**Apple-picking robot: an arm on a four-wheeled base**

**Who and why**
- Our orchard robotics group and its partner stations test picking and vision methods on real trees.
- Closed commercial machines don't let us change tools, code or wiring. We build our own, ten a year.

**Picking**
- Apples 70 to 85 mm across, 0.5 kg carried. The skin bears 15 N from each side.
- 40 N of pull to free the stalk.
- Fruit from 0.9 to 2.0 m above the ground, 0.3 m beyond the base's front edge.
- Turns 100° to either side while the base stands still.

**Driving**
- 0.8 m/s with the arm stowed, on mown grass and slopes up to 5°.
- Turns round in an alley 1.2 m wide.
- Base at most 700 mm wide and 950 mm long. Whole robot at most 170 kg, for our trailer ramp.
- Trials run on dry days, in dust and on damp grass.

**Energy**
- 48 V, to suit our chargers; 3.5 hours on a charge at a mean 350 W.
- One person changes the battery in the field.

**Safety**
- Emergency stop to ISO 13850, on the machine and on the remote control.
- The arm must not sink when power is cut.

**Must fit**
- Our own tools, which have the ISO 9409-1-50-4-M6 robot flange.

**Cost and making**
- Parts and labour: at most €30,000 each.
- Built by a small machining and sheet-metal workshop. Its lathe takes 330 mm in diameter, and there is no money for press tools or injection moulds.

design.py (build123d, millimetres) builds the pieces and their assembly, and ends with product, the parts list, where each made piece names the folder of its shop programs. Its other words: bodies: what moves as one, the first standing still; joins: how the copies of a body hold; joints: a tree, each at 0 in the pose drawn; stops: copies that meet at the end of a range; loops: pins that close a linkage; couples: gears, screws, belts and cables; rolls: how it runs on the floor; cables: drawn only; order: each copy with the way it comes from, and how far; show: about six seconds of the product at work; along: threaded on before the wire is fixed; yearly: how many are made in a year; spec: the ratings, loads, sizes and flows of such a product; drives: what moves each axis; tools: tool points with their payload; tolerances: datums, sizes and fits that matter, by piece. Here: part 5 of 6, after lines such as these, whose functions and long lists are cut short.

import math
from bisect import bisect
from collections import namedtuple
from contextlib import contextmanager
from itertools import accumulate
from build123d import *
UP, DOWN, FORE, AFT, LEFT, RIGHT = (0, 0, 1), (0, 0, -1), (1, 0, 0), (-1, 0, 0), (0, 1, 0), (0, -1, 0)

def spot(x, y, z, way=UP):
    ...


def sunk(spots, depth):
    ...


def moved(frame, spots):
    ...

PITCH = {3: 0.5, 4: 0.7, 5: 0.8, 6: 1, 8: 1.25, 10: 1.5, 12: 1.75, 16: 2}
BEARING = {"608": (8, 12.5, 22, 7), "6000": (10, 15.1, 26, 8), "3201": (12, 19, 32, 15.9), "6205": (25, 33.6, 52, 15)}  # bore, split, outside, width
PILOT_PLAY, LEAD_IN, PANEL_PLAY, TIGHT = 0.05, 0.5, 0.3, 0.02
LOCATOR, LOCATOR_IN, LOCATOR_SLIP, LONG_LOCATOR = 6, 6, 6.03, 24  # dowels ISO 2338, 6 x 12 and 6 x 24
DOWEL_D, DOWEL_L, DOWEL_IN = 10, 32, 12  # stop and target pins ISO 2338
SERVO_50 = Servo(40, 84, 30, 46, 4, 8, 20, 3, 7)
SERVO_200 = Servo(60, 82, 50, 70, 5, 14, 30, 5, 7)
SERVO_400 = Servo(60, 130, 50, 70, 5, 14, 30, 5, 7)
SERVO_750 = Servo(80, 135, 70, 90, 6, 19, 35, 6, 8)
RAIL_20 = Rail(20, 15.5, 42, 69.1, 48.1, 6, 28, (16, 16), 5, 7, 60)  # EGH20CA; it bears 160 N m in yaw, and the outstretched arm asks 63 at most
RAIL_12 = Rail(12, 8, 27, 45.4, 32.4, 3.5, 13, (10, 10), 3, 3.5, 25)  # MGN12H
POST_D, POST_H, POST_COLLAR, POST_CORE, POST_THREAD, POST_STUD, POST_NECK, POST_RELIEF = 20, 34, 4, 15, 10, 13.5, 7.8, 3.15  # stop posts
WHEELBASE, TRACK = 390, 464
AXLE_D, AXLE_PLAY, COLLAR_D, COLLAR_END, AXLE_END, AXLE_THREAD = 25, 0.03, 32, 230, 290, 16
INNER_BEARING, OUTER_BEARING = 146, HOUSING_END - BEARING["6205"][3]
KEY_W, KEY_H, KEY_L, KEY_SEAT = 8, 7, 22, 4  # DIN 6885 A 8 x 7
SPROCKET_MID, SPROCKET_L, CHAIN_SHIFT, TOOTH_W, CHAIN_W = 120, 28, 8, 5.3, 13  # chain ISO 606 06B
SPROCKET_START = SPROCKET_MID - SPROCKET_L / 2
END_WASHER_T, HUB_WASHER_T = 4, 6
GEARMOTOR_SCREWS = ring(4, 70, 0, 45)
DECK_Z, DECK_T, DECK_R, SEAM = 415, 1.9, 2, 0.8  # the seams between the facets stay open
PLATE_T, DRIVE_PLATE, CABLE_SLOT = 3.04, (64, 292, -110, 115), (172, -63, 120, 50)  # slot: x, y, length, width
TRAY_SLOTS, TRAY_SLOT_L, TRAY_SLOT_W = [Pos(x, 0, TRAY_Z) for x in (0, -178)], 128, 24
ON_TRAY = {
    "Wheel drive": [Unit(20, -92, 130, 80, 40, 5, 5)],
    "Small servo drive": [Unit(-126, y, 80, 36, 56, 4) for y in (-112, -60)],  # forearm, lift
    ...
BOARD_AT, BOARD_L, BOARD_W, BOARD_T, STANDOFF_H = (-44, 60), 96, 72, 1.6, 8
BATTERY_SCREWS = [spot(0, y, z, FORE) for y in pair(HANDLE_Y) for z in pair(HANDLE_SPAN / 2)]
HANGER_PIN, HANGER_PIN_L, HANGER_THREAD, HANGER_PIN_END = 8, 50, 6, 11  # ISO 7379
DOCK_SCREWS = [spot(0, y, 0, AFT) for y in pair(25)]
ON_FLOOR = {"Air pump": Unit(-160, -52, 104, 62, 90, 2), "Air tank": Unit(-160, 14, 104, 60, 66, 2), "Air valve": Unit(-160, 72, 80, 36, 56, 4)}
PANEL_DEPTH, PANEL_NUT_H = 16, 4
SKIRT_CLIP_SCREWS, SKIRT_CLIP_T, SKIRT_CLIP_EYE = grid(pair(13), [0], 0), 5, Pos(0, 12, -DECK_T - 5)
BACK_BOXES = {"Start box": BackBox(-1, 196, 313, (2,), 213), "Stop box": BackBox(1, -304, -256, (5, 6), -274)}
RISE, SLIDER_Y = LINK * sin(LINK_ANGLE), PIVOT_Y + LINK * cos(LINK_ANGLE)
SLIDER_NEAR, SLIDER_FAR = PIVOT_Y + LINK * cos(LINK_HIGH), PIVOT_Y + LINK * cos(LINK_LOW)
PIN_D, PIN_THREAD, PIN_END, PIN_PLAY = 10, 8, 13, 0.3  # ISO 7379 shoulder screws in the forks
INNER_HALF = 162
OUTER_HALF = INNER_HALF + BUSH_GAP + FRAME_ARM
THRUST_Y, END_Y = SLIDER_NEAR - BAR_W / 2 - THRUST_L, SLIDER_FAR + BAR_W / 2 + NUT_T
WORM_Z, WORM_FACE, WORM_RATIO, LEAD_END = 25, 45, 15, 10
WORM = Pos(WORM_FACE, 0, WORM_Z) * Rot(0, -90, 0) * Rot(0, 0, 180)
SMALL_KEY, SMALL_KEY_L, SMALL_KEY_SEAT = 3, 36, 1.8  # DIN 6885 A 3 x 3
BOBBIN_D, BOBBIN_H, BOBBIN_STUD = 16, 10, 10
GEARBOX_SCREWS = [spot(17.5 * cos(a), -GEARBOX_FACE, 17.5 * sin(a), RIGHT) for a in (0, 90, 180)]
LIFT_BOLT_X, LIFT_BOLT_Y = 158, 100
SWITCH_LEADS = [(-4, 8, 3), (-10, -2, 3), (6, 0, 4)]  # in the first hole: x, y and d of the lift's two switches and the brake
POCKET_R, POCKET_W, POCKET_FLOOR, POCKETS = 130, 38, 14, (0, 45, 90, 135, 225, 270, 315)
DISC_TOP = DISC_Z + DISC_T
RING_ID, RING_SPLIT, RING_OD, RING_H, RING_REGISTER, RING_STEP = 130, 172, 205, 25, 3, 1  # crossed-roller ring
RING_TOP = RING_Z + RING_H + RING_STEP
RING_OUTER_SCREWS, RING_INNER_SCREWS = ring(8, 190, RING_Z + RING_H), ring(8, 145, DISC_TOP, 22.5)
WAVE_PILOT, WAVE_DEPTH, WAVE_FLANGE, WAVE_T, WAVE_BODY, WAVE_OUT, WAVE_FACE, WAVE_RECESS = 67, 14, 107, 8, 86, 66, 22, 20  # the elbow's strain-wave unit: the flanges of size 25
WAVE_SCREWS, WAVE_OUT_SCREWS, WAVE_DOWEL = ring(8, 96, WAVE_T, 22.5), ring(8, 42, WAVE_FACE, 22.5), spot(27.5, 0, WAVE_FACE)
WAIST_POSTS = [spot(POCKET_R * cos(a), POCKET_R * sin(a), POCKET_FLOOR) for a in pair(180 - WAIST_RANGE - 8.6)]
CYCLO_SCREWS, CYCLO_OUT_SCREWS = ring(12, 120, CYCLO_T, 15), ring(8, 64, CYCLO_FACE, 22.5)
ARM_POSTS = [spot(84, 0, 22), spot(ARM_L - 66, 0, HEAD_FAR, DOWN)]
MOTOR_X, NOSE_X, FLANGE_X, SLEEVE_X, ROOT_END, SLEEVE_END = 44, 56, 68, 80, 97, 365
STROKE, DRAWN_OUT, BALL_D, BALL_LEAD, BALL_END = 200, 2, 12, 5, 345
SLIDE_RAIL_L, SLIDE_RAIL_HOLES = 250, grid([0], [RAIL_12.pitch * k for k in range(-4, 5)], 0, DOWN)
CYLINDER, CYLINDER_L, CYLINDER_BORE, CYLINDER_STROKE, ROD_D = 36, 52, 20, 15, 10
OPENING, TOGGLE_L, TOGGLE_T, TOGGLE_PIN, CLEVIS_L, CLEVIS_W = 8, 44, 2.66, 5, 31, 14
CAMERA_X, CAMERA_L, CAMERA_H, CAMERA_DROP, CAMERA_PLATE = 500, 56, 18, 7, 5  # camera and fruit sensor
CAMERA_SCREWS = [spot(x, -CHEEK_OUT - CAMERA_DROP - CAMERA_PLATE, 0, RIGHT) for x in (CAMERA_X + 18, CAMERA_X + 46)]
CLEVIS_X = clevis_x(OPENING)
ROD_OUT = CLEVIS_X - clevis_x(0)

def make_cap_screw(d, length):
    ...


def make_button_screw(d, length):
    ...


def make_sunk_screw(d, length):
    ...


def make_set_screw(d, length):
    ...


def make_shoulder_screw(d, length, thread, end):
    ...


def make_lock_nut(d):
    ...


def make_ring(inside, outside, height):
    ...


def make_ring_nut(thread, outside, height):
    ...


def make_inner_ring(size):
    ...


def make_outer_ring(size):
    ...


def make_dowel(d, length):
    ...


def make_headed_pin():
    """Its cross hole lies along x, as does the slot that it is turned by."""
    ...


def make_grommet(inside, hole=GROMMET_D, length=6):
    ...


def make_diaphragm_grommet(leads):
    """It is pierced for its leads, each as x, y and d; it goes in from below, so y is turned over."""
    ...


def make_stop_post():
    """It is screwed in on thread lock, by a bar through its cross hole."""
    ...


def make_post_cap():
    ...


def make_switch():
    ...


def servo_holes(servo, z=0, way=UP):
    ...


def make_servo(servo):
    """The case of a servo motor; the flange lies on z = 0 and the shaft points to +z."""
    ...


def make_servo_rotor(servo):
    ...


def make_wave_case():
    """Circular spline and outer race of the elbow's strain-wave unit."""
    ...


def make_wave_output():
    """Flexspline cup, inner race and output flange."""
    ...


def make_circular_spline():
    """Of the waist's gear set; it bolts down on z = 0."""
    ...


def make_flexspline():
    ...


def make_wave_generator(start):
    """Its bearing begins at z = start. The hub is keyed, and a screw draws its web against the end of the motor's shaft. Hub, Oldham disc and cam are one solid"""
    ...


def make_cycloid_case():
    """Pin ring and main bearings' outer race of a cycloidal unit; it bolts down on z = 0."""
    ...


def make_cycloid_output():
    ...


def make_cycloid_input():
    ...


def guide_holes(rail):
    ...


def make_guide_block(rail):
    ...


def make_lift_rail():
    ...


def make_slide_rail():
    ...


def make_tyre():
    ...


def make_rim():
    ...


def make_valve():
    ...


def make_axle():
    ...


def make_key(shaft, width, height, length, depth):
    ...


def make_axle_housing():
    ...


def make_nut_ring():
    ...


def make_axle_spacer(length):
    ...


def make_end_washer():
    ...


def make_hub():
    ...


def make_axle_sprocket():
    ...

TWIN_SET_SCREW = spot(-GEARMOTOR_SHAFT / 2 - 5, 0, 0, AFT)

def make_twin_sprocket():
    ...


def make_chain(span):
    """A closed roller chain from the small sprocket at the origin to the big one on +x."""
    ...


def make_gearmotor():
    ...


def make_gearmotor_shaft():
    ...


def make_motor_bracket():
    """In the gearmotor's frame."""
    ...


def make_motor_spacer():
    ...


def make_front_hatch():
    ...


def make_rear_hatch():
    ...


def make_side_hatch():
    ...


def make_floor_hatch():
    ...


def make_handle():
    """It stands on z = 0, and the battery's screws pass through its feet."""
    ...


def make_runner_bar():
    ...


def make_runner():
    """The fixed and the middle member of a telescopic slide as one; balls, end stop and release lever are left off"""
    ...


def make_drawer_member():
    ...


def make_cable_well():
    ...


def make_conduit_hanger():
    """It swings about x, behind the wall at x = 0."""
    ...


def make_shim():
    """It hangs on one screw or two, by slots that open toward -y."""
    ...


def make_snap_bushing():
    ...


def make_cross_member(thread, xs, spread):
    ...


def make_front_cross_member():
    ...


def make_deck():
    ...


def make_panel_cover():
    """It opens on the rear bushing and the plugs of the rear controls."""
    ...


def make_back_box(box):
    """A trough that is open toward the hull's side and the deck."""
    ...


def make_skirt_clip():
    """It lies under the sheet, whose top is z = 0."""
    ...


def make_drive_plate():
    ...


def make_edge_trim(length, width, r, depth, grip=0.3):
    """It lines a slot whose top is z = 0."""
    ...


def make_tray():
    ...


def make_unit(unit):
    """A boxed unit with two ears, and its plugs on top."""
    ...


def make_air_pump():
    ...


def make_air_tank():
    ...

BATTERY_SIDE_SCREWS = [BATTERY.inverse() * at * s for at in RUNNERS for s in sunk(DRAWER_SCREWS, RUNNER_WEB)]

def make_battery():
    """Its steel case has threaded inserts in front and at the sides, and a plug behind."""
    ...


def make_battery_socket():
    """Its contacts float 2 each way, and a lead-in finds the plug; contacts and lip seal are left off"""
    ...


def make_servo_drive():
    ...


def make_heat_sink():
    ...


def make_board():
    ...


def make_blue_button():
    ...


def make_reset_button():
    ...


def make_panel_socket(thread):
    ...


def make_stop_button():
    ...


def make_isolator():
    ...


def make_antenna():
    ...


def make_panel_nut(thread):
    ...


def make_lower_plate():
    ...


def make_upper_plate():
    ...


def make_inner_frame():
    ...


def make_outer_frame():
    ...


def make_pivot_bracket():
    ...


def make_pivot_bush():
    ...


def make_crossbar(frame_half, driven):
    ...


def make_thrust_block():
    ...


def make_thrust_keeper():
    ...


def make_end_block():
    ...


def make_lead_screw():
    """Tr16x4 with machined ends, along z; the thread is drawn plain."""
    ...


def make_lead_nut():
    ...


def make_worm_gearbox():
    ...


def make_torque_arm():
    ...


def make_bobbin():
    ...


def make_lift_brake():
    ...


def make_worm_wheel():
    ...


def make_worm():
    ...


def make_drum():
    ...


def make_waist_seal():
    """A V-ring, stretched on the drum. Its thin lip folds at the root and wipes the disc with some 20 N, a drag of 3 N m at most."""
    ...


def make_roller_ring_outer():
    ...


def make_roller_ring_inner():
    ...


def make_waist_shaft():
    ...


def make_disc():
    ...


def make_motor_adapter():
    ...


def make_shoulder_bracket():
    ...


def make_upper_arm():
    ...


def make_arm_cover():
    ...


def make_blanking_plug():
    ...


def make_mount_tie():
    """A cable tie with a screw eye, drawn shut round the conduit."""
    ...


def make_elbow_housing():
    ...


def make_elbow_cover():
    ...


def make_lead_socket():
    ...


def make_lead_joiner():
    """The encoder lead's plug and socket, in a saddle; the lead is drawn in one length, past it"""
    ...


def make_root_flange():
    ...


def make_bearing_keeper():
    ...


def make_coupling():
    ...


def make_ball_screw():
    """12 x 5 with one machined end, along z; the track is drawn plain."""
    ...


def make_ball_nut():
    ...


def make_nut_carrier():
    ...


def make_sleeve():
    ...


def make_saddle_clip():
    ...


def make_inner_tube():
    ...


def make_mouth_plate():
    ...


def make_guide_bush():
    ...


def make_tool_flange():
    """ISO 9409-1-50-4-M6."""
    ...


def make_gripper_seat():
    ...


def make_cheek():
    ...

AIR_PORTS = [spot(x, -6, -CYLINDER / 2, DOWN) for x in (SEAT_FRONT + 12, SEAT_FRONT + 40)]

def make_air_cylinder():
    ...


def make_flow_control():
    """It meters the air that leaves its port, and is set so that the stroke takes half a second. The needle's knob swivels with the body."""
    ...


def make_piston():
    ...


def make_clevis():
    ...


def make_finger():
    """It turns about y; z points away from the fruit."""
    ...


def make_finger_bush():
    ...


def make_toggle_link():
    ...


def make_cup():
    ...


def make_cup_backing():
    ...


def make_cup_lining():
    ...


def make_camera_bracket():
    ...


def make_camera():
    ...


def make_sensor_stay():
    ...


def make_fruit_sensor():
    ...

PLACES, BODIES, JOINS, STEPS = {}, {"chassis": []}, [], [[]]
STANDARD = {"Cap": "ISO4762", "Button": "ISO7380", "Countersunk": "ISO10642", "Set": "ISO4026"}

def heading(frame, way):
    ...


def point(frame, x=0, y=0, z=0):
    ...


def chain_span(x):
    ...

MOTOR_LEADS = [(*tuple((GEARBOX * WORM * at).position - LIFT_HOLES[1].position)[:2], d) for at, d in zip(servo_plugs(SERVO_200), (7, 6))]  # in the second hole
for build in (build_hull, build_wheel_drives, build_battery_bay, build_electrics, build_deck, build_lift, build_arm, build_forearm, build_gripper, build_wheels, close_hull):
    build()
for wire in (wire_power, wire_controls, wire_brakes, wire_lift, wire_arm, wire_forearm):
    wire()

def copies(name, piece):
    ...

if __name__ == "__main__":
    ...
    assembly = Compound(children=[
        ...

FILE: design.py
        *copies("Axle housing", make_axle_housing()),  # Axle housing
        *copies("Nut ring", make_nut_ring()),  # Nut ring
        *copies("Bearing 6205 outer ring", make_outer_ring("6205")),  # Bearing 6205 outer ring
        *copies("Bearing 6205 inner ring", make_inner_ring("6205")),  # Bearing 6205 inner ring
        *copies("Axle", make_axle()),  # Axle
        *copies("Long axle spacer", make_axle_spacer(OUTER_BEARING - INNER_BEARING - BEARING["6205"][3])),  # Long axle spacer
        *copies("Short axle spacer", make_axle_spacer(INNER_BEARING - SPROCKET_START - SPROCKET_L)),  # Short axle spacer
        *copies("Key", make_key(AXLE_D, KEY_W, KEY_H, KEY_L, KEY_SEAT)),  # Key
        *copies("Axle sprocket", make_axle_sprocket()),  # Axle sprocket
        *copies("End washer", make_end_washer()),  # End washer
        *copies("Hub", make_hub()),  # Hub
        *copies("Washer M16", make_ring(17, 40, HUB_WASHER_T)),  # Washer M16
        *copies("Lock nut M16", make_lock_nut(16)),  # Lock nut M16
        *copies("Motor bracket", make_motor_bracket()),  # Motor bracket
        *copies("Motor spacer", make_motor_spacer()),  # Motor spacer
        *copies("Wheel gearmotor", make_gearmotor()),  # Wheel gearmotor
        *copies("Wheel gearmotor shaft", make_gearmotor_shaft()),  # Wheel gearmotor shaft
        *copies("Twin sprocket", make_twin_sprocket()),  # Twin sprocket
        *copies("Long chain", make_chain(chain_span(-WHEELBASE / 2))),  # Long chain
        *copies("Short chain", make_chain(chain_span(WHEELBASE / 2))),  # Short chain
        *copies("Cable well", make_cable_well()),  # Cable well
        *copies("Battery socket", make_battery_socket()),  # Battery socket
        *copies("Conduit hanger", make_conduit_hanger()),  # Conduit hanger
        *copies("Hanger screw", make_shoulder_screw(HANGER_PIN, HANGER_PIN_L, HANGER_THREAD, HANGER_PIN_END)),  # Hanger screw
        *copies("Runner bar", make_runner_bar()),  # Runner bar
        *copies("Runner", make_runner()),  # Runner
        *copies("Floor hatch", make_floor_hatch()),  # Floor hatch
        *copies("Air pump", make_air_pump()),  # Air pump
        *copies("Air tank", make_air_tank()),  # Air tank
        *copies("Air valve", make_unit(ON_FLOOR["Air valve"])),  # Air valve
        *copies("Tray", make_tray()),  # Tray
        *copies("Tray trim", make_edge_trim(TRAY_SLOT_L, TRAY_SLOT_W, 6, PLATE_T + 1)),  # Tray trim
        *copies("Standoff", make_ring(3, 4.2, STANDOFF_H)),  # Standoff
        *copies("Input and output board", make_board()),  # Input and output board
        *copies("Wheel drive", make_unit(ON_TRAY["Wheel drive"][0])),  # Wheel drive
        *copies("Small servo drive", make_unit(ON_TRAY["Small servo drive"][0])),  # Small servo drive
        *copies("Converter 24 V", make_unit(ON_TRAY["Converter 24 V"][0])),  # Converter 24 V
        *copies("Converter 12 V", make_unit(ON_TRAY["Converter 12 V"][0])),  # Converter 12 V
        *copies("Contactor", make_unit(ON_TRAY["Contactor"][0])),  # Contactor
        *copies("Main fuse", make_unit(ON_TRAY["Main fuse"][0])),  # Main fuse
        *copies("Distribution block", make_unit(ON_TRAY["Distribution block"][0])),  # Distribution block
        *copies("Safety relay", make_unit(ON_TRAY["Safety relay"][0])),  # Safety relay
        *copies("Brake relay", make_unit(ON_TRAY["Brake relay"][0])),  # Brake relay
        *copies("Tilt sensor", make_unit(ON_TRAY["Tilt sensor"][0])),  # Tilt sensor
        *copies("Precharge module", make_unit(ON_TRAY["Precharge module"][0])),  # Precharge module
        *copies("Motion controller", make_unit(ON_TRAY["Motion controller"][0])),  # Motion controller
        *copies("Vision computer", make_unit(ON_TRAY["Vision computer"][0])),  # Vision computer
        *copies("Radio receiver", make_unit(ON_TRAY["Radio receiver"][0])),  # Radio receiver
        *copies("Shim", make_shim()),  # Shim
        *copies("Side hatch", make_side_hatch()),  # Side hatch
        *copies("Snap bushing", make_snap_bushing()),  # Snap bushing
        *copies("Hull grommet", make_grommet(3)),  # Hull grommet
        *copies("Cross member", make_cross_member(10, [0], LIFT_BOLT_Y)),  # Cross member
        *copies("Front cross member", make_front_cross_member()),  # Front cross member
        *copies("Start box", make_back_box(BACK_BOXES["Start box"])),  # Start box
        *copies("Stop box", make_back_box(BACK_BOXES["Stop box"])),  # Stop box
        *copies("Deck", make_deck()),  # Deck
        *copies("Blue button", make_blue_button()),  # Blue button
        *copies("Panel nut M22", make_panel_nut(22)),  # Panel nut M22
        *copies("Isolator", make_isolator()),  # Isolator
        *copies("Panel nut M16", make_panel_nut(16)),  # Panel nut M16
        *copies("Reset button", make_reset_button()),  # Reset button
        *copies("Panel socket", make_panel_socket(16)),  # Panel socket
        *copies("Charging socket", make_panel_socket(22)),  # Charging socket
        *copies("Antenna", make_antenna()),  # Antenna
        *copies("Panel nut M12", make_panel_nut(12)),  # Panel nut M12
        *copies("Stop button", make_stop_button()),  # Stop button
        *copies("Skirt clip", make_skirt_clip()),  # Skirt clip
        *copies("Panel cover", make_panel_cover()),  # Panel cover
        *copies("Lock nut M4", make_lock_nut(4)),  # Lock nut M4
        *copies("Drive plate", make_drive_plate()),  # Drive plate
        *copies("Lock nut M5", make_lock_nut(5)),  # Lock nut M5
        *copies("Edge trim", make_edge_trim(*CABLE_SLOT[2:], 12, PLATE_T + DECK_T, TIGHT)),  # Edge trim
        *copies("Servo drive", make_servo_drive()),  # Servo drive
        *copies("Servo drive heat sink", make_heat_sink()),  # Servo drive heat sink
        *copies("Lower plate", make_lower_plate()),  # Lower plate
        *copies("Lift grommet", make_diaphragm_grommet(SWITCH_LEADS)),  # Lift grommet
        *copies("Motor grommet", make_diaphragm_grommet(MOTOR_LEADS)),  # Motor grommet
        *copies("Dowel 6x24", make_dowel(LOCATOR, LONG_LOCATOR)),  # Dowel 6x24
        *copies("Pivot bracket", make_pivot_bracket()),  # Pivot bracket
        *copies("Pivot bush", make_pivot_bush()),  # Pivot bush
        *copies("Lift rail", make_lift_rail()),  # Lift rail
        *copies("Lift guide block", make_guide_block(RAIL_20)),  # Lift guide block
        *copies("Proximity switch", make_switch()),  # Proximity switch
        *copies("Lead screw", make_lead_screw()),  # Lead screw
        *copies("Lead nut", make_lead_nut()),  # Lead nut
        *copies("Lower crossbar", make_crossbar(OUTER_HALF, True)),  # Lower crossbar
        *copies("Target pin 10x32", make_dowel(DOWEL_D, DOWEL_L)),  # Target pin 10x32
        *copies("Thrust block", make_thrust_block()),  # Thrust block
        *copies("Thrust keeper", make_thrust_keeper()),  # Thrust keeper
        *copies("Bearing 3201 outer ring", make_outer_ring("3201")),  # Bearing 3201 outer ring
        *copies("Bearing 3201 inner ring", make_inner_ring("3201")),  # Bearing 3201 inner ring
        *copies("Ring nut M12", make_ring_nut(12, 19, 8)),  # Ring nut M12
        *copies("End block", make_end_block()),  # End block
        *copies("Bearing 6000 outer ring", make_outer_ring("6000")),  # Bearing 6000 outer ring
        *copies("Bearing 6000 inner ring", make_inner_ring("6000")),  # Bearing 6000 inner ring
        *copies("Small key", make_key(LEAD_END, SMALL_KEY, SMALL_KEY, SMALL_KEY_L, SMALL_KEY_SEAT)),  # Small key
        *copies("Worm gearbox", make_worm_gearbox()),  # Worm gearbox
        *copies("Worm wheel", make_worm_wheel()),  # Worm wheel
        *copies("Worm", make_worm()),  # Worm
        *copies("Lift brake", make_lift_brake()),  # Lift brake
        *copies("Torque arm", make_torque_arm()),  # Torque arm
        *copies("Bobbin", make_bobbin()),  # Bobbin
        *copies("Lift motor", make_servo(SERVO_200)),  # Lift motor
        *copies("Lift motor rotor", make_servo_rotor(SERVO_200)),  # Lift motor rotor
        *copies("Lock nut M6", make_lock_nut(6)),  # Lock nut M6
        *copies("Inner frame", make_inner_frame()),  # Inner frame
        *copies("Outer frame", make_outer_frame()),  # Outer frame
        *copies("Pivot pin", make_headed_pin()),  # Pivot pin
        *copies("Pivot screw", make_shoulder_screw(PIN_D, 40, PIN_THREAD, PIN_END)),  # Pivot screw
        *copies("Upper plate", make_upper_plate()),  # Upper plate
        *copies("Waist grommet", make_grommet(3)),  # Waist grommet
        *copies("Drum", make_drum()),  # Drum
        *copies("Waist bearing outer ring", make_roller_ring_outer()),  # Waist bearing outer ring
        *copies("Waist bearing inner ring", make_roller_ring_inner()),  # Waist bearing inner ring
        *copies("Stop post", make_stop_post()),  # Stop post
        *copies("Post cap", make_post_cap()),  # Post cap
        *copies("Waist shaft", make_waist_shaft()),  # Waist shaft
        *copies("Waist seal", make_waist_seal()),  # Waist seal
        *copies("Disc", make_disc()),  # Disc
        *copies("Stop pin 10x32", make_dowel(DOWEL_D, DOWEL_L)),  # Stop pin 10x32
        *copies("Waist reducer circular spline", make_circular_spline()),  # Waist reducer circular spline
        *copies("Waist reducer flexspline", make_flexspline()),  # Waist reducer flexspline
        *copies("Waist reducer wave generator", make_wave_generator(1)),  # Waist reducer wave generator
        *copies("Upper crossbar", make_crossbar(INNER_HALF, False)),  # Upper crossbar
        *copies("Motor adapter", make_motor_adapter()),  # Motor adapter
        *copies("Waist motor", make_servo(SERVO_400)),  # Waist motor
        *copies("Waist motor rotor", make_servo_rotor(SERVO_400)),  # Waist motor rotor
        *copies("Mount tie", make_mount_tie()),  # Mount tie
        *copies("Shoulder bracket", make_shoulder_bracket()),  # Shoulder bracket
        *copies("Shoulder reducer case", make_cycloid_case()),  # Shoulder reducer case
        *copies("Shoulder reducer output", make_cycloid_output()),  # Shoulder reducer output
        *copies("Shoulder reducer input", make_cycloid_input()),  # Shoulder reducer input
        *copies("Shoulder motor", make_servo(SERVO_750)),  # Shoulder motor
        *copies("Shoulder motor rotor", make_servo_rotor(SERVO_750)),  # Shoulder motor rotor
        *copies("Upper arm", make_upper_arm()),  # Upper arm
        *copies("Lead grommet", make_grommet(13)),  # Lead grommet
        *copies("Arm cover", make_arm_cover()),  # Arm cover
        *copies("Blanking plug", make_blanking_plug()),  # Blanking plug
        *copies("Lead joiner", make_lead_joiner()),  # Lead joiner
        *copies("Elbow reducer case", make_wave_case()),  # Elbow reducer case
        *copies("Elbow reducer flexspline", make_wave_output()),  # Elbow reducer flexspline
        *copies("Elbow reducer wave generator", make_wave_generator(1 - WAVE_DEPTH)),  # Elbow reducer wave generator
        *copies("Elbow motor", make_servo(SERVO_400)),  # Elbow motor
        *copies("Elbow motor rotor", make_servo_rotor(SERVO_400)),  # Elbow motor rotor
        *copies("Elbow housing", make_elbow_housing()),  # Elbow housing
        *copies("Forearm motor", make_servo(SERVO_50)),  # Forearm motor
        *copies("Forearm motor rotor", make_servo_rotor(SERVO_50)),  # Forearm motor rotor

        *copies("Inner tube", make_inner_tube()),  # Inner tube
        *copies("Tool flange", make_tool_flange()),  # Tool flange
        *copies("Mouth plate", make_mouth_plate()),  # Mouth plate
        *copies("Guide bush", make_guide_bush()),  # Guide bush
        *copies("Nut carrier", make_nut_carrier()),  # Nut carrier
        *copies("Forearm guide block", make_guide_block(RAIL_12)),  # Forearm guide block
        *copies("Ball screw", make_ball_screw()),  # Ball screw
        *copies("Ball nut", make_ball_nut()),  # Ball nut
        *copies("Sleeve", make_sleeve()),  # Sleeve
        *copies("Forearm rail", make_slide_rail()),  # Forearm rail
        *copies("Root flange", make_root_flange()),  # Root flange
        *copies("Bearing 608 outer ring", make_outer_ring("608")),  # Bearing 608 outer ring
        *copies("Bearing 608 inner ring", make_inner_ring("608")),  # Bearing 608 inner ring
        *copies("Bearing keeper", make_bearing_keeper()),  # Bearing keeper
        *copies("Ring nut M8", make_ring_nut(8, 13, 5)),  # Ring nut M8
        *copies("Coupling", make_coupling()),  # Coupling
        *copies("Elbow cover", make_elbow_cover()),  # Elbow cover
        *copies("Saddle clip", make_saddle_clip()),  # Saddle clip
        *copies("Lead socket", make_lead_socket()),  # Lead socket
        *copies("Dowel 6x12", make_dowel(LOCATOR, 2 * LOCATOR_IN)),  # Dowel 6x12
        *copies("Gripper seat", make_gripper_seat()),  # Gripper seat
        *copies("Air cylinder", make_air_cylinder()),  # Air cylinder
        *copies("Piston rod", make_piston()),  # Piston rod
        *copies("Flow control", make_flow_control()),  # Flow control
        *copies("Clevis", make_clevis()),  # Clevis
        *copies("Cheek", make_cheek()),  # Cheek
        *copies("Finger", make_finger()),  # Finger
        *copies("Finger cup", make_cup()),  # Finger cup
        *copies("Cup backing", make_cup_backing()),  # Cup backing
        *copies("Finger cup lining", make_cup_lining()),  # Finger cup lining
        *copies("Finger bush", make_finger_bush()),  # Finger bush
        *copies("Toggle link", make_toggle_link()),  # Toggle link
        *copies("Link screw", make_shoulder_screw(TOGGLE_PIN, 3, 4, 6)),  # Link screw
        *copies("Camera bracket", make_camera_bracket()),  # Camera bracket
        *copies("Camera", make_camera()),  # Camera
        *copies("Sensor stay", make_sensor_stay()),  # Sensor stay
        *copies("Fruit sensor", make_fruit_sensor()),  # Fruit sensor
        *copies("Rim", make_rim()),  # Rim
        *copies("Tyre valve", make_valve()),  # Tyre valve
        *copies("Tyre", make_tyre()),  # Tyre
        *copies("Front hatch", make_front_hatch()),  # Front hatch
        *copies("Battery", make_battery()),  # Battery
        *copies("Drawer member", make_drawer_member()),  # Drawer member
        *copies("Handle", make_handle()),  # Handle
        *copies("Rear hatch", make_rear_hatch()),  # Rear hatch
        *copies("Button screw M3x8", make_button_screw(3, 8)),  # Button screw M3x8
        *copies("Button screw M3x10", make_button_screw(3, 10)),  # Button screw M3x10
        *copies("Button screw M3x12", make_button_screw(3, 12)),  # Button screw M3x12
        *copies("Button screw M4x8, thread lock", make_button_screw(4, 8)),  # Button screw M4x8, thread lock
        *copies("Button screw M4x10, thread lock", make_button_screw(4, 10)),  # Button screw M4x10, thread lock
        *copies("Button screw M4x16", make_button_screw(4, 16)),  # Button screw M4x16
        *copies("Button screw M5x8, thread lock", make_button_screw(5, 8)),  # Button screw M5x8, thread lock
        *copies("Button screw M5x10, thread lock", make_button_screw(5, 10)),  # Button screw M5x10, thread lock
        *copies("Button screw M5x12, thread lock", make_button_screw(5, 12)),  # Button screw M5x12, thread lock
        *copies("Button screw M5x16", make_button_screw(5, 16)),  # Button screw M5x16
        *copies("Button screw M6x16", make_button_screw(6, 16)),  # Button screw M6x16
        *copies("Button screw M8x16, thread lock", make_button_screw(8, 16)),  # Button screw M8x16, thread lock
        *copies("Cap screw M3x6, thread lock", make_cap_screw(3, 6)),  # Cap screw M3x6, thread lock
        *copies("Cap screw M3x8", make_cap_screw(3, 8)),  # Cap screw M3x8
        *copies("Cap screw M3x10", make_cap_screw(3, 10)),  # Cap screw M3x10
        *copies("Cap screw M3x12", make_cap_screw(3, 12)),  # Cap screw M3x12
        *copies("Cap screw M3x16", make_cap_screw(3, 16)),  # Cap screw M3x16
        *copies("Cap screw M4x12", make_cap_screw(4, 12)),  # Cap screw M4x12
        *copies("Cap screw M4x14", make_cap_screw(4, 14)),  # Cap screw M4x14
        *copies("Cap screw M4x20", make_cap_screw(4, 20)),  # Cap screw M4x20
        *copies("Cap screw M4x22", make_cap_screw(4, 22)),  # Cap screw M4x22
        *copies("Cap screw M4x30", make_cap_screw(4, 30)),  # Cap screw M4x30
        *copies("Cap screw M4x40", make_cap_screw(4, 40)),  # Cap screw M4x40
        *copies("Cap screw M5x16", make_cap_screw(5, 16)),  # Cap screw M5x16
        *copies("Cap screw M5x25", make_cap_screw(5, 25)),  # Cap screw M5x25
        *copies("Cap screw M5x80", make_cap_screw(5, 80)),  # Cap screw M5x80
        *copies("Cap screw M6x12, thread lock", make_cap_screw(6, 12)),  # Cap screw M6x12, thread lock
        *copies("Cap screw M6x20", make_cap_screw(6, 20)),  # Cap screw M6x20
        *copies("Cap screw M6x22", make_cap_screw(6, 22)),  # Cap screw M6x22
        *copies("Cap screw M6x25", make_cap_screw(6, 25)),  # Cap screw M6x25
        *copies("Cap screw M6x30", make_cap_screw(6, 30)),  # Cap screw M6x30
        *copies("Cap screw M8x12, thread lock", make_cap_screw(8, 12)),  # Cap screw M8x12, thread lock
        *copies("Cap screw M8x16, thread lock", make_cap_screw(8, 16)),  # Cap screw M8x16, thread lock
        *copies("Cap screw M8x30", make_cap_screw(8, 30)),  # Cap screw M8x30
        *copies("Cap screw M10x30", make_cap_screw(10, 30)),  # Cap screw M10x30
        *copies("Countersunk screw M3x10", make_sunk_screw(3, 10)),  # Countersunk screw M3x10
        *copies("Set screw M5x5, thread lock", make_set_screw(5, 5)),  # Set screw M5x5, thread lock
    ])

# ================================================================ The product
ALLOY, SHEET, STEEL = "aluminium 6061-T6", "aluminium 5052-H32", "mild steel S235"
BRIGHT, ZINC, DARK, SILVER, BLACK = "aluminium", "zinc steel", "#2c3136 paint", "#a3a2a7 paint", "#1a1a1c plastic"
GEARMOTOR = "brushless geared motor 48 V 500 W 3000 rpm, planetary 30:1, with encoder and 0.5 N m brake"
MOTOR_50 = "servo motor 48 V 50 W 3000 rpm 0.16 N m, 17-bit multi-turn absolute encoder without battery, 0.35 N m brake"
MOTOR_200 = "servo motor 48 V 200 W 3000 rpm 0.64 N m, 17-bit multi-turn absolute encoder without battery"
MOTOR_400 = "servo motor 48 V 400 W 3000 rpm 1.27 N m, 17-bit multi-turn absolute encoder without battery, 1.5 N m brake"
MOTOR_750 = "servo motor 48 V 750 W 3000 rpm 2.39 N m, 17-bit multi-turn absolute encoder without battery, 3 N m brake"
WAIST_REDUCER = "strain wave gear set size 25, 100:1, cup type, wave generator with Oldham hub, greased"
ELBOW_REDUCER = "strain wave reducer size 25, 80:1, sealed, with crossed-roller output bearing and Oldham hub"
SHOULDER_REDUCER = "cycloidal reducer 121:1, 200 N m, sealed, with main bearings"
WORM_BOX = "worm gearbox, centre distance 25, 15:1, shaft-mounted, hollow shaft 10, with 1 N m spring brake 24 V on the worm"
LEAD_SET = "lead screw Tr16x4 with machined ends and bronze flange nut"
BALL_SET = "ball screw 12x5 with machined ends and flange nut"
ROLLER_RING = "crossed roller bearing 130x205x25 with mounting holes, sealed"
THRUST_BEARING = "double-row angular contact ball bearing 3201-2RS, 12x32x15.9"
END_BEARING = "deep groove ball bearing 6000-2RS, 10x26x8"
AXLE_BEARING = "deep groove ball bearing 6205-2RS, 25x52x15"
AIR_CYLINDER = "compact air cylinder, bore 20, stroke 15, double-acting, with rubber cushions"
SERVO_DRIVE = "servo drive 48 V, 40 A peak, with separate 24 V inputs for logic and for the brake output, CAN"


def made(folder, material, finish, **more):
    return {"folder": folder, "material": material, "finish": finish, **more}


def bought(name, finish, grams, threads=(), **more):
    return {"bought": name, "finish": finish, "grams": grams, **({"threads": threads} if threads else {}), **more}


def tapped(spots, d, depth, pitch=None):
    return [{"male": False, "d": d, "pitch": pitch or PITCH[d], "from": point(s), "to": point(s, z=-depth)} for s in spots]


def male(d, pitch, z0, z1):
    return [{"male": True, "d": d, "pitch": pitch, "from": [0, 0, z0], "to": [0, 0, z1]}]


SHAFT_THREAD = tapped([spot(0, 0, SERVO_400.reach)], 5, 12)
PIECES = {
    "Hull skin": made("hull_skin", STEEL, DARK),
    "Clinch nut M5": {"bought": "CLINCH M5"},
    "Right hull side": made("right_hull_side", STEEL, DARK),
    "Left hull side": made("left_hull_side", STEEL, DARK),
    "Axle housing": made("axle_housing", ALLOY, BRIGHT),
    "Nut ring": made("nut_ring", STEEL, ZINC),
    "Bearing 6205 outer ring": {"bought": AXLE_BEARING, "material": "steel", "finish": "steel"},
    "Bearing 6205 inner ring": {"bought": AXLE_BEARING, "material": "steel", "finish": "steel"},
    "Axle": made("axle", "steel C45", "blackened steel"),
    "Long axle spacer": made("long_axle_spacer", STEEL, "blackened steel"),
    "Short axle spacer": made("short_axle_spacer", STEEL, "blackened steel"),
    "Key": bought("parallel key DIN 6885 A 8x7x22", "steel", 9),
    "Axle sprocket": bought("sprocket 06B, 28 teeth, bore 25 with keyway", "blackened steel", 450),
    "End washer": made("end_washer", STEEL, ZINC),
    "Hub": made("hub", "steel C45", "blackened steel"),
    "Washer M16": bought("heavy washer DIN 7349, 17x40x6", "blackened steel", 48),
    "Lock nut M16": {"bought": "ISO7040 M16"},
    "Motor bracket": made("motor_bracket", STEEL, ZINC),
    "Motor spacer": made("motor_spacer", STEEL, ZINC),
    "Wheel gearmotor": bought(GEARMOTOR, BLACK, 4300, tapped(GEARMOTOR_SCREWS, 6, 14)),
    "Wheel gearmotor shaft": bought(GEARMOTOR, "steel", 400),
    "Twin sprocket": bought("double single sprocket 06B, 14 teeth, bore 20 with keyway", "blackened steel", 130, tapped([TWIN_SET_SCREW], 5, 5)),
    "Long chain": bought("roller chain 06B-1, 74 links", "blackened steel", 290),
    "Short chain": bought("roller chain 06B-1, 52 links", "blackened steel", 205),
    "Cable well": made("cable_well", SHEET, BRIGHT),
    "Battery socket": bought("floating blind-mate battery socket 60 V 100 A, with a charging pair and a lip seal, IP65 when mated", BLACK, 70, tapped(DOCK_SCREWS, 4, 10)),
    "Conduit hanger": made("conduit_hanger", "ASA", BLACK),
    "Hanger screw": bought("shoulder screw ISO 7379 8x50 M6, hardened and ground", "steel", 27, male(HANGER_THREAD, PITCH[HANGER_THREAD], -HANGER_PIN_L, -HANGER_PIN_L - HANGER_PIN_END)),
    "Runner bar": made("runner_bar", ALLOY, BRIGHT),
    "Runner": bought("telescopic ball slide 150, full extension, 35 kg a pair, with end stop: cabinet member", ZINC, 125),
    "Floor hatch": made("floor_hatch", STEEL, DARK),
    "Air pump": bought("air compressor 24 V 60 W, 7 bar, with pressure switch and check valve", BLACK, 1100),
    "Air tank": bought("air tank 0.2 litre, 10 bar, with relief valve", "aluminium", 300),
    "Air valve": bought("regulator 5 bar with dump valve and 5/2 solenoid valve, each 24 V 2 W", "grey plastic", 300),
    "Tray": made("tray", SHEET, BRIGHT),
    "Tray trim": bought("rubber edge grommet 128 x 28", "black rubber", 6, material="rubber"),
    "Standoff": {"bought": "STANDOFF M3x8"},
    "Input and output board": made("board", "FR4", "green plastic"),
    "Wheel drive": bought("two-channel brushless motor drive 48 V, 2 x 20 A peak, with separate 24 V inputs for logic and for the brake outputs, CAN", "aluminium", 650),
    "Small servo drive": bought("servo drive 48 V, 20 A peak, with separate 24 V inputs for logic and for the brake output, CAN", BLACK, 260),
    "Converter 24 V": bought("DC-DC converter 48 V to 24 V, 240 W", "aluminium", 300),
    "Converter 12 V": bought("DC-DC converter 48 V to 12 V, 120 W", "aluminium", 280),
    "Contactor": bought("DC contactor 100 A with mirror contact, coil 24 V 4 W", BLACK, 320),
    "Main fuse": bought("three-way fuse holder 58 V with fuses of 80 A, 15 A and 10 A", BLACK, 105),
    "Distribution block": bought("two-pole distribution block 100 A with branch fuses, two each of 30, 20 and 10 A", "grey plastic", 160),
    "Safety relay": bought("two-channel safety relay 24 V 3 W, with monitored reset, feedback loop, and instant and delayed contacts of 6 A", "#d8b01c plastic", 180),
    "Brake relay": bought("force-guided relay on a terminal socket, coil 24 V 1 W, two make contacts and one break contact of 6 A", "grey plastic", 60),
    "Tilt sensor": bought("two-axis tilt sensor, gyro-compensated, 24 V 0.5 W, CAN", BLACK, 40),
    "Precharge module": bought("precharge module 48 V: relay, 22 ohm 25 W resistor and timer, coil 24 V", BLACK, 70),
    "Motion controller": bought("motion controller 24 V 6 W, CAN and Ethernet", "grey plastic", 250),
    "Vision computer": bought("fanless vision computer 12 V 30 W", "black anodised aluminium", 850),
    "Radio receiver": bought("remote-control set 2.4 GHz: receiver 24 V 1 W, CAN, with two safety contacts that open on stop or lost signal, and hand-held sender with stop button and axis selector", BLACK, 60),  # only the receiver rides on the robot, and is drawn and weighed
    "Shim": made("shim", "steel DC01", ZINC),
    "Side hatch": made("side_hatch", "steel DC01", DARK),
    "Snap bushing": bought("snap bushing 22", BLACK, 2, material="PA6"),
    "Hull grommet": bought("split rubber grommet 16, for a lead of 3", "black rubber", 2, material="rubber"),
    "Cross member": made("cross_member", STEEL, ZINC),
    "Front cross member": made("front_cross_member", STEEL, ZINC),
    "Start box": made("start_box", "ASA", BLACK),
    "Stop box": made("stop_box", "ASA", BLACK),
    "Deck": made("deck", "steel DC01", DARK),
    "Blue button": bought("push button 22 mm, two make contacts 24 V 5 A, IP67, with moulded lead", "#1790cf plastic", 25, male(22, 1, 0, -PANEL_DEPTH)),
    "Panel nut M22": bought("panel nut M22x1", "steel", 5, tapped([spot(0, 0, PANEL_NUT_H)], 22, PANEL_NUT_H, 1)),
    "Isolator": bought("main switch 16 mm, 60 V 10 A", BLACK, 30, male(16, 1, 0, -PANEL_DEPTH)),
    "Panel nut M16": bought("panel nut M16x1", "steel", 5, tapped([spot(0, 0, PANEL_NUT_H)], 16, PANEL_NUT_H, 1)),
    "Reset button": bought("metal push button 16 mm, 24 V, IP67, with moulded lead", "chrome", 20, male(16, 1, 0, -PANEL_DEPTH)),
    "Panel socket": bought("network socket 16 mm, capped, IP67, with moulded lead", BLACK, 15, male(16, 1, 0, -PANEL_DEPTH)),
    "Charging socket": bought("keyed two-pole charging socket 22 mm, 60 V 15 A, touch-proof, capped, IP67, with moulded lead", BLACK, 25, male(22, 1, 0, -PANEL_DEPTH)),
    "Antenna": bought("hinged panel antenna 2.4 GHz", BLACK, 30, male(12, 1, 0, -PANEL_DEPTH)),
    "Panel nut M12": bought("panel nut M12x1", "steel", 5, tapped([spot(0, 0, PANEL_NUT_H)], 12, PANEL_NUT_H, 1)),
    "Stop button": bought("emergency stop button 22 mm, two break contacts", "#c0281e plastic", 50, male(22, 1, 0, -PANEL_DEPTH)),
    "Skirt clip": bought("cable clip with two M4 inserts, for a lead of 5", BLACK, 3, tapped(sunk(SKIRT_CLIP_SCREWS, DECK_T), 4, SKIRT_CLIP_T), material="PA6"),
    "Panel cover": made("panel_cover", "steel DC01", DARK),
    "Lock nut M4": {"bought": "ISO10511 M4"},
    "Drive plate": made("drive_plate", STEEL, DARK),
    "Lock nut M5": {"bought": "ISO7040 M5"},
    "Edge trim": bought("nylon edge grommet 120 x 50", BLACK, 8, material="PA6"),
    "Servo drive": bought(SERVO_DRIVE, BLACK, 550),
    "Servo drive heat sink": bought(SERVO_DRIVE, "aluminium", 350),
    "Lower plate": made("lower_plate", ALLOY, BRIGHT),
    "Lift grommet": bought("split diaphragm grommet 44, pierced for three leads", "black rubber", 6, material="rubber"),
    "Motor grommet": bought("split diaphragm grommet 44, pierced for two leads", "black rubber", 6, material="rubber"),
    "Dowel 6x24": {"bought": "ISO2338 6x24"},
    "Pivot bracket": made("pivot_bracket", ALLOY, BRIGHT),
    "Pivot bush": made("pivot_bush", "phosphor bronze", "bronze"),
    "Lift rail": bought("profile rail EGR20, 200 long", "steel", 416),
    "Lift guide block": bought("guide block EGH20CA", "steel", 240, tapped(guide_holes(RAIL_20), RAIL_20.thread, RAIL_20.tapped)),
    "Proximity switch": bought("flat inductive proximity switch 24 V, PNP, top sensing, range 3 mm", BLACK, 12),
    "Lead screw": bought(LEAD_SET, "steel", 340, male(12, 1, THRUST_Y - 10, THRUST_Y + 2)),
    "Lead nut": bought(LEAD_SET, "bronze", 125),
    "Lower crossbar": made("lower_crossbar", ALLOY, BRIGHT),
    "Target pin 10x32": {"bought": "ISO2338 10x32"},
    "Thrust block": made("thrust_block", ALLOY, BRIGHT),
    "Thrust keeper": made("thrust_keeper", STEEL, ZINC),
    "Bearing 3201 outer ring": bought(THRUST_BEARING, "steel", 38),
    "Bearing 3201 inner ring": bought(THRUST_BEARING, "steel", 20),
    "Ring nut M12": bought("bearing lock nut M12x1", "blackened steel", 10, tapped([spot(0, 0, 8)], 12, 8, 1)),
    "End block": made("end_block", ALLOY, BRIGHT),
    "Bearing 6000 outer ring": {"bought": END_BEARING, "material": "steel", "finish": "steel"},
    "Bearing 6000 inner ring": {"bought": END_BEARING, "material": "steel", "finish": "steel"},
    "Small key": bought("parallel key DIN 6885 A 3x3x36", "steel", 2),
    "Worm gearbox": bought(WORM_BOX, "#8d9094 paint", 520, tapped(GEARBOX_SCREWS, 5, 11) + tapped(moved(WORM, servo_holes(SERVO_200, 0, DOWN)), 5, 12)),
    "Worm wheel": bought(WORM_BOX, "blackened steel", 130),
    "Worm": bought(WORM_BOX, "steel", 110),
    "Lift brake": bought(WORM_BOX, BLACK, 280),
    "Torque arm": made("torque_arm", STEEL, ZINC),
    "Bobbin": bought("rubber bobbin 16 x 10, 55 Shore A, with two steel studs M5x10", "black rubber", 9, male(5, PITCH[5], 0, -BOBBIN_STUD) + male(5, PITCH[5], BOBBIN_H, BOBBIN_H + BOBBIN_STUD)),
    "Lift motor": bought(MOTOR_200, BLACK, 750),
    "Lift motor rotor": bought(MOTOR_200, "steel", 200),
    "Lock nut M6": {"bought": "ISO7040 M6"},
    "Inner frame": made("inner_frame", ALLOY, BRIGHT),
    "Outer frame": made("outer_frame", ALLOY, BRIGHT),
    "Pivot pin": bought("headed hinge pin 10 x 45 with cross hole 4.5, hardened and ground", "steel", 33),
    "Pivot screw": bought("shoulder screw ISO 7379 10x40 M8, hardened and ground, with thread lock", "steel", 39, male(PIN_THREAD, 1.25, -40, -40 - PIN_END)),
    "Upper plate": made("upper_plate", ALLOY, BRIGHT),
    "Waist grommet": bought("split rubber grommet 16, for a lead of 3", "black rubber", 2, material="rubber"),
    "Drum": made("drum", ALLOY, BRIGHT, threads=tapped(WAIST_POSTS, POST_THREAD, POCKET_FLOOR)),
    "Waist bearing outer ring": bought(ROLLER_RING, "steel", 1600),
    "Waist bearing inner ring": bought(ROLLER_RING, "steel", 1700, tapped(sunk(RING_INNER_SCREWS, DISC_TOP - RING_TOP), 6, RING_H)),
    "Stop post": made("stop_post", "steel C45", "blackened steel", threads=male(POST_THREAD, PITCH[POST_THREAD], -POST_RELIEF, -POST_STUD)),
    "Post cap": bought("rubber end cap for a rod of 15, 20 x 30", "black rubber", 6, material="rubber"),
    "Waist shaft": made("waist_shaft", ALLOY, BRIGHT),
    "Waist seal": bought("V-ring, type L, for a shaft of 307, NBR", "black rubber", 30, material="rubber NBR"),
    "Disc": made("disc", ALLOY, BRIGHT),
    "Stop pin 10x32": {"bought": "ISO2338 10x32"},
    "Waist reducer circular spline": bought(WAIST_REDUCER, "steel", 200),
    "Waist reducer flexspline": bought(WAIST_REDUCER, "steel", 90),
    "Waist reducer wave generator": bought(WAIST_REDUCER, "steel", 180),
    "Upper crossbar": made("upper_crossbar", ALLOY, BRIGHT),
    "Motor adapter": made("motor_adapter", ALLOY, BRIGHT),
    "Waist motor": bought(MOTOR_400, BLACK, 1350),
    "Waist motor rotor": bought(MOTOR_400, "steel", 350, SHAFT_THREAD),
    "Mount tie": bought("cable tie with screw eye", "white plastic", 2, material="PA6"),
    "Shoulder bracket": made("shoulder_bracket", ALLOY, BRIGHT),
    "Shoulder reducer case": bought(SHOULDER_REDUCER, "steel", 1500),
    "Shoulder reducer output": bought(SHOULDER_REDUCER, "steel", 2100, tapped(CYCLO_OUT_SCREWS, 8, 17)),
    "Shoulder reducer input": bought(SHOULDER_REDUCER, "steel", 200),
    "Shoulder motor": bought(MOTOR_750, BLACK, 2500),
    "Shoulder motor rotor": bought(MOTOR_750, "steel", 700),
    "Upper arm": made("upper_arm", "aluminium A356", SILVER, threads=tapped(ARM_POSTS, POST_THREAD, POST_STUD)),
    "Lead grommet": bought("split rubber grommet 16, bore 13", "black rubber", 1, material="rubber"),
    "Arm cover": made("arm_cover", SHEET, SILVER),
    "Blanking plug": bought("ribbed blanking plug 36", "grey plastic", 4, material="LDPE"),
    "Lead joiner": bought("encoder plug and socket in a saddle", "#1d3440 plastic", 12),
    "Elbow reducer case": bought(ELBOW_REDUCER, "steel", 800),
    "Elbow reducer flexspline": bought(ELBOW_REDUCER, "steel", 520, tapped(WAVE_OUT_SCREWS, 8, 13)),
    "Elbow reducer wave generator": bought(ELBOW_REDUCER, "steel", 180),
    "Elbow motor": bought(MOTOR_400, BLACK, 1350),
    "Elbow motor rotor": bought(MOTOR_400, "steel", 350, SHAFT_THREAD),
    "Elbow housing": made("elbow_housing", ALLOY, BRIGHT),
    "Forearm motor": bought(MOTOR_50, BLACK, 450, tapped(servo_holes(SERVO_50), 4, SERVO_50.flange)),
    "Forearm motor rotor": bought(MOTOR_50, "steel", 80),
    "Inner tube": made("inner_tube", ALLOY, BRIGHT),
    "Tool flange": made("tool_flange", ALLOY, BRIGHT),
    "Mouth plate": made("mouth_plate", ALLOY, BRIGHT),
    "Guide bush": made("guide_bush", "acetal (POM)", "white plastic"),
    "Nut carrier": made("nut_carrier", ALLOY, BRIGHT),
    "Forearm guide block": bought("guide block MGN12H", "steel", 54, tapped(guide_holes(RAIL_12), 3, RAIL_12.tapped)),
    "Ball screw": bought(BALL_SET, "steel", 230, male(8, 1, ROOT_END - 20, ROOT_END - 13)),
    "Ball nut": bought(BALL_SET, "steel", 130),
    "Sleeve": made("sleeve", ALLOY, "#1b2447 paint"),
    "Forearm rail": bought("profile rail MGN12, 250 long, tapped from below", "steel", 160, tapped(SLIDE_RAIL_HOLES, 4, RAIL_12.height)),
    "Root flange": made("root_flange", ALLOY, "black anodised aluminium"),
    "Bearing 608 outer ring": {"bought": "BEARING 608"},
    "Bearing 608 inner ring": {"bought": "BEARING 608"},
    "Bearing keeper": made("bearing_keeper", STEEL, ZINC),
    "Ring nut M8": bought("bearing lock nut M8x1", "blackened steel", 3, tapped([spot(0, 0, 5)], 8, 5, 1)),
    "Coupling": bought("beam coupling 8 x 8 with clamp hubs", "aluminium", 14),
    "Elbow cover": made("elbow_cover", SHEET, BRIGHT),
    "Saddle clip": bought("saddle clip 30 x 6 with foam lining", BLACK, 2, material="PA6"),
    "Lead socket": bought("two-port M8 socket box with plugs", BLACK, 30),
    "Dowel 6x12": {"bought": "ISO2338 6x12"},
    "Gripper seat": made("gripper_seat", ALLOY, BRIGHT),
    "Air cylinder": bought(AIR_CYLINDER, "aluminium", 115, tapped(AIR_PORTS, 5, 5)),
    "Piston rod": bought(AIR_CYLINDER, "steel", 40, [{"male": True, "d": 6, "pitch": 1, "from": [CLEVIS_X - CLEVIS_L, 0, 0], "to": [CLEVIS_X - CLEVIS_L + 10, 0, 0]}]),
    "Flow control": bought("one-way flow control M5 for 6 tube, meter-out", "grey plastic", 9, male(5, PITCH[5], 0, -3.5)),
    "Clevis": made("clevis", ALLOY, BRIGHT),
    "Cheek": made("cheek", ALLOY, BRIGHT),
    "Finger": made("finger", ALLOY, BRIGHT),
    "Finger cup": made("finger_cup", SHEET, BRIGHT),
    "Cup backing": made("cup_backing", SHEET, BRIGHT),
    "Finger cup lining": made("finger_cup_lining", "silicone", "#b8323f rubber"),
    "Finger bush": made("finger_bush", "stainless steel 303", "stainless steel"),
    "Toggle link": made("toggle_link", "brass C260", "brass"),
    "Link screw": bought("shoulder screw 5x3 M4, hardened and ground, with thread lock", "steel", 2, male(4, 0.7, -3, -9)),
    "Camera bracket": made("camera_bracket", ALLOY, BRIGHT),
    "Camera": bought("colour camera with lens, USB, 5 V 1.5 W", BLACK, 45, tapped(sunk(CAMERA_SCREWS, CAMERA_PLATE), 3, 6)),
    "Sensor stay": made("sensor_stay", ALLOY, BRIGHT),
    "Fruit sensor": bought("photoelectric sensor 24 V, PNP", "#4a4d50 plastic", 10),
    "Rim": bought("6 inch steel rim, three bolts on 82", "#9aa3ab paint", 1300, material="steel"),
    "Tyre valve": bought("snap-in tyre valve with cap", "black rubber", 8, material="rubber"),
    "Tyre": bought("knobby tubeless tyre 145/70-6", "#2a2624 rubber", 2600, material="rubber"),
    "Front hatch": made("front_hatch", STEEL, DARK),
    "Battery": bought("lithium battery 48 V 30 Ah in a steel case, with protection board, thermistor and blind-mate plug", "#24508f paint", 8500, tapped(BATTERY_SCREWS, 6, 12) + tapped(BATTERY_SIDE_SCREWS, 4, 10)),
    "Drawer member": bought("telescopic ball slide 150, with release lever: drawer member", ZINC, 45),
    "Handle": bought("bow handle, 100 between holes, for M6", BLACK, 30, material="PA6"),
    "Rear hatch": made("rear_hatch", STEEL, DARK),
    **{name: {"bought": f"{STANDARD[name.split()[0]]} {name.split()[2].rstrip(',')}", "finish": ZINC} for name in PLACES if name.split()[0] in STANDARD},
}


def joint(name, kind, on, moves, frame, way=UP, **more):
    return {"name": name, "type": kind, "on": on, "moves": moves, "at": point(frame), "axis": heading(frame, way), **more}


def loop(a, b, frame, way):
    return {"between": [a, b], "at": point(frame), "axis": heading(frame, way)}


def geared(follows, drive, ratio, a, b):
    return {"follows": follows, "drive": drive, "ratio": ratio, "between": [f"{a}-1", f"{b}-1"], "unit": True}


def drive(name, motor, rated, peak, speed):
    return {"joint": name, "by": [f"{motor}-1", f"{motor} rotor-1"], "rated": rated, "peak": peak, "speed": speed, "brake": True}


def close_fits(face, first, second, true=TIGHT):
    """A piece's seating face and two round fits on its axis, each as d, z and size; the second runs true to the first."""
    features = [{"at": [d / 2, 0, z], "size": size} for d, z, size in (first, second)]
    return {"general": "ISO 2768-mK", "datums": [list(face), features[0]["at"]], "features": [features[0], {**features[1], "position": true}]}


LIFT_RANGE = [SLIDER_Y - SLIDER_FAR, SLIDER_Y - SLIDER_NEAR]
REACH_RANGE = [-DRAWN_OUT, STROKE - DRAWN_OUT]
GRIP_RANGE = [-ROD_OUT, CYLINDER_STROKE - ROD_OUT]
